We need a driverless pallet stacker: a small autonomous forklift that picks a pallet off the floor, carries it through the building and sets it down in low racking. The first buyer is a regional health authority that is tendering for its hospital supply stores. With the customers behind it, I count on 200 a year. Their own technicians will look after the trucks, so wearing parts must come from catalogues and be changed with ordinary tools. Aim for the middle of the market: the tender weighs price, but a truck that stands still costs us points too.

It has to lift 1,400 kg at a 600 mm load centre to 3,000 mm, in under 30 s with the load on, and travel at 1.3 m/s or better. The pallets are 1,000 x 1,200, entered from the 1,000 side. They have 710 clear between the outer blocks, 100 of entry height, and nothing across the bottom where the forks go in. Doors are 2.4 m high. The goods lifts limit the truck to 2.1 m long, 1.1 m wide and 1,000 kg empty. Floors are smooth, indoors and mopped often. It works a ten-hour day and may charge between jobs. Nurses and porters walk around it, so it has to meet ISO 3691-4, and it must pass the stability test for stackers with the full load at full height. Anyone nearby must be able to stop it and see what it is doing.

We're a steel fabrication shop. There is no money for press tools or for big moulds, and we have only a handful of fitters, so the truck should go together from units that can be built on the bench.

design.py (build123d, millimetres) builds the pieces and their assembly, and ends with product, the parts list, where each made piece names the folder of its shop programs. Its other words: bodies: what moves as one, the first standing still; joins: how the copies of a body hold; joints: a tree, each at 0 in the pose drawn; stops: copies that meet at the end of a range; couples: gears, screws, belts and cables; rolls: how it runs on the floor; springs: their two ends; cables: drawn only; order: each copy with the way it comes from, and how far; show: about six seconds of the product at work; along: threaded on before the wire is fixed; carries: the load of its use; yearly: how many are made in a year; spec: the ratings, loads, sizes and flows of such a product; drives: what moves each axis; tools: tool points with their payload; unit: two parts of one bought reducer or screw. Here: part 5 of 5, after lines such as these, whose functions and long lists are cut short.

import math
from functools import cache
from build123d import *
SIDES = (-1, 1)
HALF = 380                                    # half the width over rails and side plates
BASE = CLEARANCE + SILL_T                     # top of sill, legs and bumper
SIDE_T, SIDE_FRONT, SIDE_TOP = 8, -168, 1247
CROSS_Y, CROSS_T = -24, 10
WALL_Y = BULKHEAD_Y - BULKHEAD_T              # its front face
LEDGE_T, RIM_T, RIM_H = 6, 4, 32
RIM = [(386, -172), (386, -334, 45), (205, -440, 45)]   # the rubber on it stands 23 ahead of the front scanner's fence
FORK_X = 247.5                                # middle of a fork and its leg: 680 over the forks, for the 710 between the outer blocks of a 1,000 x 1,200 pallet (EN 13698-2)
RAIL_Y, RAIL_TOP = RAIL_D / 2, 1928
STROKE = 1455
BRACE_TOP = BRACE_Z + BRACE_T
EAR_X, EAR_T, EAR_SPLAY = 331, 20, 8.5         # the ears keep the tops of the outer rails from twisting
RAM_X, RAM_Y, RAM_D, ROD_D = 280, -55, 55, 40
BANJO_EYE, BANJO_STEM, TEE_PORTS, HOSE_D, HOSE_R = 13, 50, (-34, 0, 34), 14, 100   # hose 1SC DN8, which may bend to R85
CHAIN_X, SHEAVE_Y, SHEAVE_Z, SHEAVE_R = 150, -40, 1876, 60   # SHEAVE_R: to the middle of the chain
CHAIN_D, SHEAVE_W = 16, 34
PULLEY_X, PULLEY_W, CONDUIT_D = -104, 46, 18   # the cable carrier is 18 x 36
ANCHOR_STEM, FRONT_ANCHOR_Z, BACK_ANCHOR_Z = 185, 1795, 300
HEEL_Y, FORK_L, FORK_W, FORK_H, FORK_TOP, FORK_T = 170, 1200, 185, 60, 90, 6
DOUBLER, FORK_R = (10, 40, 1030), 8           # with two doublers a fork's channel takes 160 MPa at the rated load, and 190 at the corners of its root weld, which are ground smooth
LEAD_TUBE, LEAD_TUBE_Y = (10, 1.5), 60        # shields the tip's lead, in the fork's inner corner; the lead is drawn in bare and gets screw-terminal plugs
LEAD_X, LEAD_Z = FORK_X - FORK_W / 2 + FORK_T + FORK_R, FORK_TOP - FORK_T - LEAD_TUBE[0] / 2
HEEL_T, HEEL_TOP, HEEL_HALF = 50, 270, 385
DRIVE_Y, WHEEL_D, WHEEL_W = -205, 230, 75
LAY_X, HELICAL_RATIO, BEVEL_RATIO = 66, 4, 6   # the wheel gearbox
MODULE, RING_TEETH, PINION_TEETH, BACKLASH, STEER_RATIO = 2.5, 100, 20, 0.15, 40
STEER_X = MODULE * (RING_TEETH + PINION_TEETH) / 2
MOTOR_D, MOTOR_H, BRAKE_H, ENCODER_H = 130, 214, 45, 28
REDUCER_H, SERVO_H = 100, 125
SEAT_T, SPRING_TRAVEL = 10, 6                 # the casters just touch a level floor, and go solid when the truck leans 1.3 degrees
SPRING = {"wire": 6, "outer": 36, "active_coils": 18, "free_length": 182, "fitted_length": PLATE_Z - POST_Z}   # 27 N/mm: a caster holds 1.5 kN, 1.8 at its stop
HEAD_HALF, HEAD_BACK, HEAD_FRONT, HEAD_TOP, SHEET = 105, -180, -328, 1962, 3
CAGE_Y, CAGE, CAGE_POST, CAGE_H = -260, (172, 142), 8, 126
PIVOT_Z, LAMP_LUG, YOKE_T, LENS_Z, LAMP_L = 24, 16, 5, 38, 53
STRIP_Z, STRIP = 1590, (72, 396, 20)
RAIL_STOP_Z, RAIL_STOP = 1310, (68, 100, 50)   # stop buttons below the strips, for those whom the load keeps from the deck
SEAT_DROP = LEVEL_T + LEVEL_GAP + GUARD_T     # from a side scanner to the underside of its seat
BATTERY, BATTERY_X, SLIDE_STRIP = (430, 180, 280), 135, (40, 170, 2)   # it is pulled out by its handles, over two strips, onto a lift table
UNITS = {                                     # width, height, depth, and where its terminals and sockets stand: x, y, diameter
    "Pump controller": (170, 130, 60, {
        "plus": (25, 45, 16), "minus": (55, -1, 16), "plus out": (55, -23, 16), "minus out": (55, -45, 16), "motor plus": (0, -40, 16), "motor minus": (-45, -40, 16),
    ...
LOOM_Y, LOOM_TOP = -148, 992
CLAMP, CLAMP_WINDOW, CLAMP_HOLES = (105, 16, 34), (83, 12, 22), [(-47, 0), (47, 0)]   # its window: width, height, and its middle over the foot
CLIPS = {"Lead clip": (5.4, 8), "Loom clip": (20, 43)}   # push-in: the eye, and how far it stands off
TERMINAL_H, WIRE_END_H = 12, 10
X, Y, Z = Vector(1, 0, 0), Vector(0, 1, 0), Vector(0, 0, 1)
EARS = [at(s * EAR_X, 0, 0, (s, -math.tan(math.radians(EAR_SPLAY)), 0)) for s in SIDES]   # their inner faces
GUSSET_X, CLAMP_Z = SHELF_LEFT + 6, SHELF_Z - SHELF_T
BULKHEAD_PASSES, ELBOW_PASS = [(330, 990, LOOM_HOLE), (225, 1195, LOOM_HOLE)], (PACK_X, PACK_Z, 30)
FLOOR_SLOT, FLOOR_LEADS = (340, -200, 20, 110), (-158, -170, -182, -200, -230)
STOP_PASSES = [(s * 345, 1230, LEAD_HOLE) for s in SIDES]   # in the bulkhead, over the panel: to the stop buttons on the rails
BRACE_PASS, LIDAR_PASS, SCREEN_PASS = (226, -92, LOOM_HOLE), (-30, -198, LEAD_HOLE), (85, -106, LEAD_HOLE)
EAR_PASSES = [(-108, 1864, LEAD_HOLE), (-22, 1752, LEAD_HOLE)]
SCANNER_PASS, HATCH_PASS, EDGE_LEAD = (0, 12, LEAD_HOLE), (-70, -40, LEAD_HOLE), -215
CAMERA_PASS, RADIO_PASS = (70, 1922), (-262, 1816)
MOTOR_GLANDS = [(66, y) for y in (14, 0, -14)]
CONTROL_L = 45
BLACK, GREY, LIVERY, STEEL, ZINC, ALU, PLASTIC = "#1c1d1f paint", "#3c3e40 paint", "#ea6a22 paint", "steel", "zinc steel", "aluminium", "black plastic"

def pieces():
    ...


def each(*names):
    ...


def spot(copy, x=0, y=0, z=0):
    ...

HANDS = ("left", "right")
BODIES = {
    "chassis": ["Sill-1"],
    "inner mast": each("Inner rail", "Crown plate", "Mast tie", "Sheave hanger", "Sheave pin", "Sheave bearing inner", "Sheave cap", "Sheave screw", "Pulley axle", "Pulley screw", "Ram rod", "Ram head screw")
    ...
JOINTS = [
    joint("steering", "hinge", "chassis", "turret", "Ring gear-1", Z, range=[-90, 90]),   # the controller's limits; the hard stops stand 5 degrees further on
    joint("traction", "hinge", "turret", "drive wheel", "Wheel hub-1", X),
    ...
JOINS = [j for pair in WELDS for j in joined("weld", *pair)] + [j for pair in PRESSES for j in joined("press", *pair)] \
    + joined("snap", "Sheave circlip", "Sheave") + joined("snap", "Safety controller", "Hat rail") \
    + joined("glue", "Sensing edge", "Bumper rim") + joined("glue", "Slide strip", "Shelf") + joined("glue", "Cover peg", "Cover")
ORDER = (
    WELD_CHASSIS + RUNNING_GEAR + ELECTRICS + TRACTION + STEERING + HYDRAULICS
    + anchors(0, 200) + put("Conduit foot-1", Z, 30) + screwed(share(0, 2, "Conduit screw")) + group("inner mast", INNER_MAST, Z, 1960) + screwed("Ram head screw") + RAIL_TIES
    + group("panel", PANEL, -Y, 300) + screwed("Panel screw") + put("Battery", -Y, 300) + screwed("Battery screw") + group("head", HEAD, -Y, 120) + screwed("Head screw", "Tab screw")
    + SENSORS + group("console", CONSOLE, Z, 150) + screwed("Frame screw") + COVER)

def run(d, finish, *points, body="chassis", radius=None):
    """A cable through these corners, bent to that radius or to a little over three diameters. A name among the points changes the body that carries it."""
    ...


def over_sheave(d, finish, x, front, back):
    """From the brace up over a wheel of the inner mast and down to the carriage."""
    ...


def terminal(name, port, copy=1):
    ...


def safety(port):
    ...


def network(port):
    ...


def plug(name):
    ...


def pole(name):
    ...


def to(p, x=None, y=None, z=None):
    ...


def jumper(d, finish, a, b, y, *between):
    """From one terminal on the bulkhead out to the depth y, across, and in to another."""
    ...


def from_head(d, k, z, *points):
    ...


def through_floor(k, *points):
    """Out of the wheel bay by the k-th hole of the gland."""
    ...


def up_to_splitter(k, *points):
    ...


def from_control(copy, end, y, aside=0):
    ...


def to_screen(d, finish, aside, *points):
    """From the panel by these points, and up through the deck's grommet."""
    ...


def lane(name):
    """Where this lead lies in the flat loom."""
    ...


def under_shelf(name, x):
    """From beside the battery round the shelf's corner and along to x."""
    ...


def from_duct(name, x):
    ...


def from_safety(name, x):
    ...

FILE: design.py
def from_board(name, x):
    port, y = plug(name), lane(name) - 26
    return [port, to(port, y=y), (port.X - 50, y, LOOM_TOP), (port.X - 90, lane(name), LOOM_TOP), *from_duct(name, x)]


def from_pump(name, y, x):
    """Down beside the loom, and sideways into its lane."""
    stud, beside = terminal("Pump controller", f"{name} out"), LOOM_X - 14
    return [stud, to(stud, y=y), to(stud, beside, y), (beside, lane(name), 812), (LOOM_X, lane(name), 760), *under_shelf(name, x)]


def into(end, x, y):
    """From x along the bulkhead at the depth y, and in to a terminal."""
    return [to(end, x, y), to(end, y=y), end]


def down_to(copy, d, finish, name, x, top):
    """From the safety controller along the loom, and down onto the brake or the encoder."""
    return run(d, finish, *from_safety(name, x), to(spot(copy, z=top), x, lane(name)))


def from_key(x, y):
    """Out of one of the key switch's contacts."""
    return [spot("Key switch-1", x, y, -CONTROL_L - drop) for drop in (0, 18)]


def up_mast(start, y, across, up):
    """From the panel through the bulkhead, and up beside the right ram."""
    x, z = BULKHEAD_PASSES[1][0] + across, BULKHEAD_PASSES[1][1] + up
    return [start, to(start, y=y), (x, y, z), (x, RAM_Y - up, z), (x, RAM_Y - up, 1330)]


def through_brace(start, y, across, up, top):
    return up_mast(start, y, across, up) + [(BRACE_PASS[0] + across, BRACE_PASS[1] - up, z) for z in (1440, top)]


def to_side_lamp(s, k, n):
    y, z, _ = EAR_PASSES[0]
    inside, outside = ((EARS[n - 1] * Pos(s * y, z, out)).position for out in (-18, EAR_T + 36))
    return from_head(5, k, 1812, (s * 36, -160, 1812), (s * 125, -128, 1741), (s * 288, -124, 1741), inside, outside, *[spot(f"Lamp body-{n}", 0, LAMP_L + out, LENS_Z) for out in (20, 0)])


def to_rail_stop(s, k):
    """From the deck's stop button on the same side through the bulkhead, and out over the side plate."""
    (x, z, _), end = STOP_PASSES[k - 1], spot(f"Rail stop box-{k}", -s * RAIL_STOP[0] / 2, 0, 14)
    return run(4, LEAD, *[spot(f"Stop button-{k}", 5 * s, 0, -CONTROL_L - drop) for drop in (0, 18)], (x, -120, z), (x, -30, z), (x, -30, end.Z), to(end, y=-30), end)


def to_strip(s, k):
    y, z, _ = EAR_PASSES[1]
    return from_head(5, k, 1812, (s * 18, -152, 1812), (s * 120, -121, 1741), (s * 270, -113, 1741), (s * 312, -92, z), (s * 313, y, z), (s * (HALF + 4), y - 3, z), (s * (HALF + 4), RAIL_Y - STRIP[0] / 2, z))


RED, LEAD, DATA, ORANGE, HOSE, CHAIN = "red rubber", "black rubber", "green rubber", "orange rubber", "black rubber", "blackened steel"
# Rails
#   24 V traction rail: battery (180 Ah, 250 A fuse) > contactor 1 > contactor 2 > pump controller (125 A laden, 160 A rated, 35 mm2) > traction controller (80 A, 190 A peak, 35 mm2),
#     and contactor 2 > 40 A fuse > steering drive (20 A, 60 A for 3 s, 10 mm2). Minus: battery > pump controller > traction controller > steering drive. The chassis carries no current.
#   24 V key feed: 7.5 A tap of the fuse holder > key switch > key inputs of pump controller, traction controller and steering drive (1.5 mm2; 1.5 A, 5 A while they charge).
#     It feeds each drive's logic, so that all stay on the bus at a stop, and charges each DC link through the drive's own 22 ohms, which also keep it charged while the contactors are open.
#     The contactors close only when all three links are within 1 V of the battery, about a second after the key: 80 A of inrush on contacts of 250 A.
#   24 V control rail: 15 A tap of the fuse holder and minus of the pump controller > isolated converter (10 A, 20 A for 5 s; 7.6 A drawn), which the key switch turns on > I/O board,
#     with a fast fuse for each branch: computer 3 A, safety controller (with the coils, the brake and its sensors) 4 A, head 2 A, lamps and strips 2 A, console 1 A, speaker 1 A, fan and logic 0.5 A each.
#   Charging: the plates (100 A, 25 mm2) and the hand socket (50 A, 10 mm2) each have two leads to the battery, whose BMS keeps them dead until a charger answers.
# Loads and inputs; each thin lead has several cores, and holds both poles of what it feeds
#   traction motor (three leads of 16 mm2) and channel 1 of its encoder: traction controller. Steering motor and channel 1 of its encoder: steering drive.
#   pump motor, lowering valve and pressure sensor: pump controller, which refuses a lift above 110 % of the rated load.
#   Fan, speaker, lamps and strips: low-side outputs of the I/O board, each of which limits its current and shuts down when hot. Buttons, keys and selector: its inputs.
# Touchscreen: 24 V from the console plug of the I/O board.
#   Ethernet: computer > switch in the head > lidar, camera and radio, each on a port of its own, which also feeds it.
#   CAN: pump controller - computer - safety controller - traction controller - steering drive - height encoder (fed by its bus lead). A second bus: computer - battery; a third: computer - I/O board.
# Safety controller
#   reads the four stop buttons (each rail's in series with the deck's on its side), the reset button and two contacts of the bypass switch; the scanners and the sensing edge (low splitter); the fork tips and pallet switches (carriage splitter >
#     cable carrier > its bracket on the brace > a trunk of their own); the mast switch; channel 2 of both encoders; the fork height over CANopen Safety. It passes all on to the computer.
#   picks the scanners' fields by speed and steering angle, and holds the truck to 0.3 m/s with the forks above 500.
#   mutes the scanners' fields only while the bypass key is held against its spring, in manual mode, for 30 s at a time and at 0.3 m/s; stop buttons, sensing edge and fork tips stay live.
#   stops by two channels: each drops one contactor, whose mirror contact comes back in the coil's lead, both take the torque off the traction controller and the steering drive and the
#     enable off the pump and its lowering valve, and the brake's coil hangs on the safety controller alone.
# Oil: tank > pump > check valve > hose > tee > burst valves > rams, and back through the lowering valve. It runs in bought units and hoses only, whose bores aren't drawn
LOOM_X, LOOM_Z = GUSSET_X - CLAMP_WINDOW[2], CLAMP_Z - CLAMP_WINDOW[2]
TIP_PLUG, NOTCH_X, NOTCH_Z = spot("Fork tip-1", y=-45).Y, FORK_X - 62, FORK_TOP - FORK_T - 3.5
MOTOR_STUDS = [spot("Pack motor-1", s * 22, -72, 160) for s in SIDES]
MOTOR_LEAD_Y, MOTOR_LEAD_R = -226, 40   # the motor's leads lie still, and are bent to five diameters
TEE = [spot("Tee block-1", x, 0, 64) for x in TEE_PORTS]
BAY_Y, RIM_Z, LOW_Z = CROSS_Y - CROSS_T - CLIPS["Lead clip"][1], BASE - LEDGE_T - RIM_H / 2, BASE - SEAT_DROP - 18
CABLES = [
    # leaf chains BL544, the two halves of the cable carrier, the wire of the height encoder, hoses; chains and carrier are drawn without links
    *[over_sheave(CHAIN_D, CHAIN, s * CHAIN_X, FRONT_ANCHOR_Z + 36, BACK_ANCHOR_Z + 36) for s in SIDES],
    *[over_sheave(CONDUIT_D, LEAD, PULLEY_X + s * CONDUIT_D / 2, BRACE_TOP + 56, HEEL_TOP + 56) for s in SIDES],
    run(1.5, STEEL, spot("Wire encoder-1", z=80), "carriage", spot("Wire end-1", z=WIRE_END_H)),
    run(HOSE_D, HOSE, p := spot("Pack elbow-1", 0, BANJO_STEM, RAM_Y - WALL_Y), to(p, x=TEE[1].X), TEE[1], radius=HOSE_R),
    *[run(HOSE_D, HOSE, p := spot(f"Burst valve-{k}", 0, BANJO_STEM, BANJO_EYE), to(p, z=540), to(tee, z=540), tee, radius=HOSE_R) for k, tee in enumerate(TEE[::2], 1)],
    # traction rail
    run(11, RED, pole("plus"), to(pole("plus"), x=(t := terminal("Fuse holder", "in")).X), to(t, y=pole("plus").Y), t),
    jumper(11, RED, terminal("Fuse holder", "out"), terminal("Contactor", "in"), -218),
    jumper(11, RED, terminal("Contactor", "out"), terminal("Contactor", "in", 2), -218),
    jumper(11, RED, terminal("Contactor", "out", 2), terminal("Pump controller", "plus"), -218),
    run(11, LEAD, pole("minus"), to(t := terminal("Pump controller", "minus"), y=pole("minus").Y), t),
    run(11, RED, *from_pump("plus", -240, 140), *into(terminal("Traction controller", "plus"), 205, -226)),
    run(11, LEAD, *from_pump("minus", -208, 150), *into(terminal("Traction controller", "minus"), 215, -210)),
    jumper(7, RED, terminal("Contactor", "tap", 2), terminal("Steering fuse", "in"), -205),
    run(7, RED, t := terminal("Steering fuse", "out"), to(t, y=-250), (LOOM_X, -250, 1075), (LOOM_X, lane("steering plus"), 1075), *under_shelf("steering plus", 180),
        *into(terminal("Steering drive", "plus"), 180, -169)),
    jumper(7, LEAD, terminal("Traction controller", "minus out"), terminal("Steering drive", "minus"), -204),
    jumper(11, RED, terminal("Pump controller", "motor plus"), MOTOR_STUDS[1], -276), jumper(11, LEAD, terminal("Pump controller", "motor minus"), MOTOR_STUDS[0], -276),
    jumper(4, LEAD, terminal("Pump controller", "valve"), spot("Pack manifold-1", 25, -113), -305),
    jumper(4, LEAD, terminal("Pump controller", "pressure"), spot("Pressure sensor-1", z=50), -298),
    *[run(7, core, p := spot("Service socket-1", 4 * s, 22, 21), to(p, z=740), to(t := pole("socket") + Y * 4 * s, x=p.X + 15), t) for s, core in zip(SIDES, (RED, LEAD))],
    *[run(9.5, core, p := spot("Charge block-1", 45 + 5 * s, 0, -SIDE_T), to(p, x=(t := spot("Battery-1", 330 - BATTERY_X, 5, BATTERY[2] + 18 + 5 * s)).X), to(t, y=p.Y), t)
      for s, core in zip(SIDES, (RED, LEAD))],
    # key feed: logic supply and precharge of the three drives
    run(4, RED, *(k := from_key(0, 5)), to(k[1], z=(t := terminal("Fuse holder", "key tap")).Z), to(t, y=k[1].Y), t),
    run(4, RED, *(k := from_key(-4, -5)), to(t := terminal("Pump controller", "key"), y=-232, z=1000), to(t, y=-232), t),
    run(4, RED, t := terminal("Pump controller", "key out"), to(t, y=lane("key")), to(t, LOOM_X, lane("key")), *under_shelf("key", 124),
        (124, -272, LOOM_Z), to(t := terminal("Traction controller", "key"), y=-272), t),
    jumper(4, RED, terminal("Traction controller", "key out"), terminal("Steering drive", "key"), -214),
    # motors and the channels 1 of their encoders
    *[run(8, ORANGE, p := spot("Traction stator-1", *gland, MOTOR_H + 16), to(p, z=(t := terminal("Traction controller", phase)).Z), to(t, y=MOTOR_LEAD_Y), t, radius=MOTOR_LEAD_R)
      for gland, phase in zip(MOTOR_GLANDS, "UVW")],
    run(6, DATA, p := spot("Traction encoder-1", 0, -18, ENCODER_H), to(p, z=624), (70, -256, 624), *into(terminal("Traction controller", "encoder"), 130, -256)),
    run(9, ORANGE, t := terminal("Steering drive", "motor"), to(t, y=DRIVE_Y), to(p := spot("Steering stator-1", 40, 0, 60), x=t.X), p),
    run(5, DATA, t := terminal("Steering drive", "encoder"), to(t, y=-228), to(p := spot("Steering stator-1", 40, 0, SERVO_H - 12), x=t.X - 14), p),
    # safety controller: both contactors, torque off, pump enable, brake, the channels 2 of the encoders
    *[jumper(4, LEAD, safety(f"contactor {k}"), terminal("Contactor", "coil", k), -256 - 6 * k) for k in (1, 2)],
    run(4, LEAD, *from_safety("torque off", 204), *into(terminal("Traction controller", "torque off"), 204, -184)),
    jumper(4, LEAD, terminal("Traction controller", "torque off out"), terminal("Steering drive", "torque off"), -190),
    jumper(4, LEAD, safety("pump enable"), terminal("Pump controller", "enable"), -274, (-100, 1010)),
    down_to("Brake body-1", 4, LEAD, "brake", 32, BRAKE_H), down_to("Traction encoder-1", 5, DATA, "traction encoder", 0, ENCODER_H),
    run(5, DATA, *from_safety("steering encoder", STEER_X), to(p := spot("Steering stator-1", 0, 40, SERVO_H - 12), y=lane("steering encoder")), p),
    # control rail
    jumper(6, RED, terminal("Fuse holder", "tap"), terminal("Converter", "plus"), -175),
    jumper(6, LEAD, terminal("Pump controller", "control minus"), terminal("Converter", "minus"), -234),
    run(4, LEAD, *from_key(-5, 0), to(t := terminal("Converter", "key"), y=-207), t),
    jumper(6, RED, terminal("Converter", "out"), plug("supply"), -212, (-120, 1182), (200, 1182)),
    jumper(5, RED, plug("computer"), terminal("Computer", "supply"), -206, (235, 1165)),
    jumper(6, RED, plug("safety"), safety("supply"), -222),
    run(4, LEAD, *from_board("fan", 135), to(p := spot("Fan-1", 40, 0, 13), x=135), p),
    run(4, LEAD, *from_board("speaker", 20), *into(terminal("Speaker", "in"), 20, -155)),
    # CAN
    jumper(5, DATA, terminal("Pump controller", "bus"), terminal("Computer", "bus"), -246),
    jumper(5, DATA, terminal("Computer", "bus out"), safety("bus"), -240, (150, 1088)),
    run(5, DATA, *from_safety("bus out", 194), *into(terminal("Traction controller", "bus"), 194, -190)),
    jumper(5, DATA, terminal("Traction controller", "bus out"), terminal("Steering drive", "bus"), -196),
    run(5, DATA, *through_floor(2, p := spot("Wire encoder-1", 35, 0, 45), to(p, x=70), to(p, x=70, y=BAY_Y), to(p, x=324, y=BAY_Y), (324, -130, 215)),
        *into(terminal("Steering drive", "bus out"), FLOOR_SLOT[0], FLOOR_LEADS[2])),
    jumper(5, DATA, plug("bus"), terminal("Computer", "board"), -248, (240, 1122)),
    run(5, DATA, t := terminal("Computer", "battery"), to(t, y=(p := spot("Battery-1", -100, -40, BATTERY[2] + TERMINAL_H)).Y), p),
    # console
    from_control("Stop button-1", safety("stop 1"), -256), from_control("Stop button-2", safety("stop 2"), -280),
    *[to_rail_stop(s, k) for k, s in enumerate(SIDES, 1)],
    from_control("Bypass switch-1", safety("bypass"), -268, -5), from_control("Push button-3", safety("reset"), -300, -5),
    *[from_control(copy, plug("console") + X * (3 * k - 9), -272 - 4 * k) for k, copy in enumerate(each("Key switch", "Selector", "Bypass switch", "Buzzer", "Push button"))],
    to_screen(5, DATA, 0, t := terminal("Computer", "screen"), to(t, y=-235)),
    to_screen(4, RED, 5, p := plug("console") + Vector(6, 0, 4), to(p, y=-284), (180, -284, 1100)),
    # low scanners and sensing edge, in clips along cross plate and rim, and their trunk to the safety controller
    up_to_splitter(0, p := spot("Scanner base-2", *SCANNER_PASS[:2]), to(p, z=LOW_Z), (400, -100, LOW_Z), (346, -100, 50), (346, -100, 220)),
    up_to_splitter(1, p := spot("Scanner base-1", *SCANNER_PASS[:2]), to(p, z=LOW_Z), (-400, -100, LOW_Z), (-346, -100, 48), (-346, -100, 86), (-346, BAY_Y, 86), (335, BAY_Y, 86), (335, -120, 215)),
    up_to_splitter(3, p := (RIM[0][0] + RIM_T / 2, EDGE_LEAD, RIM_Z), to(p, x=346), to(p, x=346, z=220)),
    up_to_splitter(4, p := spot("Scanner base-3", *SCANNER_PASS[:2]), *[(x, y, RIM_Z) for x, y in ((0, p.Y), (0, -430), (202, -430), (376, -328), (376, -266), (346, -240))], (346, -240, 220)),
    run(8, LEAD, *from_safety("scanners", 128), (190, -242, LOOM_Z), to(t := terminal("Splitter", 4), y=-242, z=LOOM_Z), to(t, y=-242), t),
    # up the mast: Ethernet, the head's supply, the forks' trunk, the mast switch
    run(7, DATA, *through_brace(terminal("Computer", "network"), -236, -5, 4, 1790), (176, -138, 1806), (78, -140, 1854), (78, -205, 1854), to(t := network("computer"), z=1854), t),
    run(6, LEAD, *through_brace(plug("head"), -150, 5, 4, 1780), (184, -142, 1796), (78, -144, 1846), to(p := spot("Splitter-2", 0, -UNITS["Splitter"][1] / 2, 14), x=78, z=1846), to(p, x=78), p),
    run(8, LEAD, *through_brace(safety("forks"), -228, -4, -5, 1774), (180, -121, 1774), (130, -121, 1766), to(p := spot("Conduit foot-1", PULLEY_W / 2, 0, 24), x=90), p),
    run(4, LEAD, *up_mast(safety("mast"), -218, 5, -4), to(p := spot("Mast switch-1", 0, -15, 26), z=1440), p),
    # head
    from_head(5, 4, 1850, to(t := network("supply"), z=1885), t),
    run(6, DATA, t := network("lidar"), to(t, z=1888), (*LIDAR_PASS[:2], 1888), (*LIDAR_PASS[:2], 1980), (LIDAR_PASS[0], CAGE_Y + 78, 2005),
        to(p := spot("Lidar base-1", LIDAR_PASS[0], 48, 32), y=CAGE_Y + 78), p),
    run(5, DATA, t := network("camera"), to(t, z=1888), (52, -268, 1888), *[(CAMERA_PASS[0], y, CAMERA_PASS[1]) for y in (-300, -340)], spot("Camera-1", 76, -5, -15), spot("Camera-1", 54, -5, -15)),
    run(5, DATA, t := network("radio"), to(t, z=1870), (45, *RADIO_PASS), (HEAD_HALF, *RADIO_PASS)),
    *[run(2, LEAD, spot(f"Antenna-{k}", z=-8), spot(f"Antenna-{k}", z=-19), spot("Radio-1", 10, y, 14), spot("Radio-1", 10, y, 4)) for k, y in ((1, 34), (2, 20))],   # coaxial pigtails
    from_head(5, 3, 1855, *[spot("Lamp body-3", 0, LAMP_L + out, LENS_Z) for out in (26, 0)]),
    to_side_lamp(-1, 9, 1), to_side_lamp(1, 5, 2), to_strip(-1, 8), to_strip(1, 6),
    # carriage; a tip's lead passes the heel bar in the notch, over the leg
    run(8, LEAD, p := spot("Conduit foot-2", PULLEY_W / 2, 0, 22), to(p, x=-54), to(p, x=-54, z=346), to(t := terminal("Splitter", 0, 3), z=346), t, body="carriage"),
    *[run(5, LEAD, t := terminal("Splitter", k, 3), to(t, z=330), (s * 152, 98, 330), (s * 152, 98, 200), (s * NOTCH_X, 104, 140), (s * NOTCH_X, 104, NOTCH_Z), (s * NOTCH_X, HEEL_Y + 10, NOTCH_Z),
          (s * LEAD_X, HEEL_Y + LEAD_TUBE_Y - 12, LEAD_Z), (s * LEAD_X, HEEL_Y + DOUBLER[2] + 20, LEAD_Z), (s * NOTCH_X, TIP_PLUG - 20, LEAD_Z), (s * NOTCH_X, TIP_PLUG, LEAD_Z), body="carriage")
      for s, k in ((-1, 9), (1, 5))],
    *[run(5, LEAD, t := terminal("Splitter", k, 3), to(t, z=342), to(p := spot(f"Pallet switch-{n}"), y=90, z=342), to(p, y=90), p, body="carriage") for k, n in ((8, 1), (6, 2))],
]

product = {
    "name": "Driverless pallet stacker",
    "yearly": 200,
    "pieces": pieces(),
    "bodies": BODIES,
    "joins": JOINS,
    "joints": JOINTS,

    "stops": [{"joint": "mast", "at": z, "between": ["Ram rod-1", "Ram barrel-1"]} for z in (0, STROKE)]
    + [{"joint": f"{hand} caster spring", "at": z, "between": pair} for k, hand in enumerate(HANDS, 1)
       for z, pair in ((0, [f"Stop washer-{2 * k}", "Drive plate-1"]), (SPRING_TRAVEL, [f"Caster seat-{k}", f"Guide bush-{2 * k - 1}"]))],
    "couples": [
        {"follows": "layshaft", "drive": "traction", "ratio": BEVEL_RATIO, "between": ["Gearbox layshaft-1", "Gearbox output-1"], "unit": True},
        {"follows": "traction rotor", "drive": "layshaft", "ratio": -HELICAL_RATIO, "between": ["Gearbox input-1", "Gearbox layshaft-1"], "unit": True},
        {"follows": "pinion", "drive": "steering", "ratio": -RING_TEETH / PINION_TEETH, "between": ["Pinion-1", "Ring gear-1"]},
        {"follows": "steering rotor", "drive": "pinion", "ratio": STEER_RATIO, "between": ["Reducer input-1", "Reducer output-1"], "unit": True},
        {"follows": "forks", "drive": "mast", "ratio": 1, "cable": True},
    ],
    "springs": [{"copy": copy, "from": [f"{HANDS[k // 2]} caster mount", tuple(spot(copy))], "to": ["chassis", tuple(spot(copy, z=SPRING["fitted_length"]))]} for k, copy in enumerate(each("Caster spring"))],
    "rolls": {"along": [0, 1, 0], "driven_by": "traction",
              "wheels": [["traction", "Wheel tyre-1"], *[[f"{hand} caster wheel", f"Caster wheel-{k}"] for k, hand in enumerate(HANDS, 1)], *[[f"load roller {k}", f"Load roller-{k}"] for k in range(1, 5)]]},
    "drives": [
        {"joint": "traction", "by": ["Traction stator-1", "Traction rotor-1"], "rated": 105, "peak": 260, "speed": 750, "brake": True, "with": "steering"},   # 4.8 N m x 24 x 0.92
        {"joint": "steering", "by": ["Steering stator-1", "Steering rotor-1"], "rated": 215, "peak": 520, "speed": 75},   # 1.27 N m x 200 x 0.85
        # The rated load needs 127 bar in two rams of 40, and the relief valve opens at 150; 3 kW x 0.78 at 58 mm/s would give 160.
        # Both rams push, and the brake is the shut check and lowering valves
        {"joint": "mast", "by": ["Ram barrel-1", "Ram rod-1"], "rated": 37700, "peak": 37700, "speed": 58, "brake": True},
    ],
    "tools": [{"on": "Fork-1", "at": [0, HEEL_Y + 600, FORK_TOP], "payload_kg": 1400}],   # the load lies on both forks
    "carries": [{"on": each("Fork"), "newtons": 13700}],
    "cables": CABLES,
    "order": ORDER,
    "show": [
        {"light": True, "seconds": 0.3}, {"move": {"traction": -400}, "seconds": 1.4}, {"move": {"mast": 900}, "seconds": 2},
        {"move": {"mast": 100}, "seconds": 1.4}, {"move": {"traction": 0}, "seconds": 1.2}, {"move": {"steering": 90}, "seconds": 0.8},
    ],
    "spec": {"grams": 800000, "volts": 24, "run_hours": 10},
}
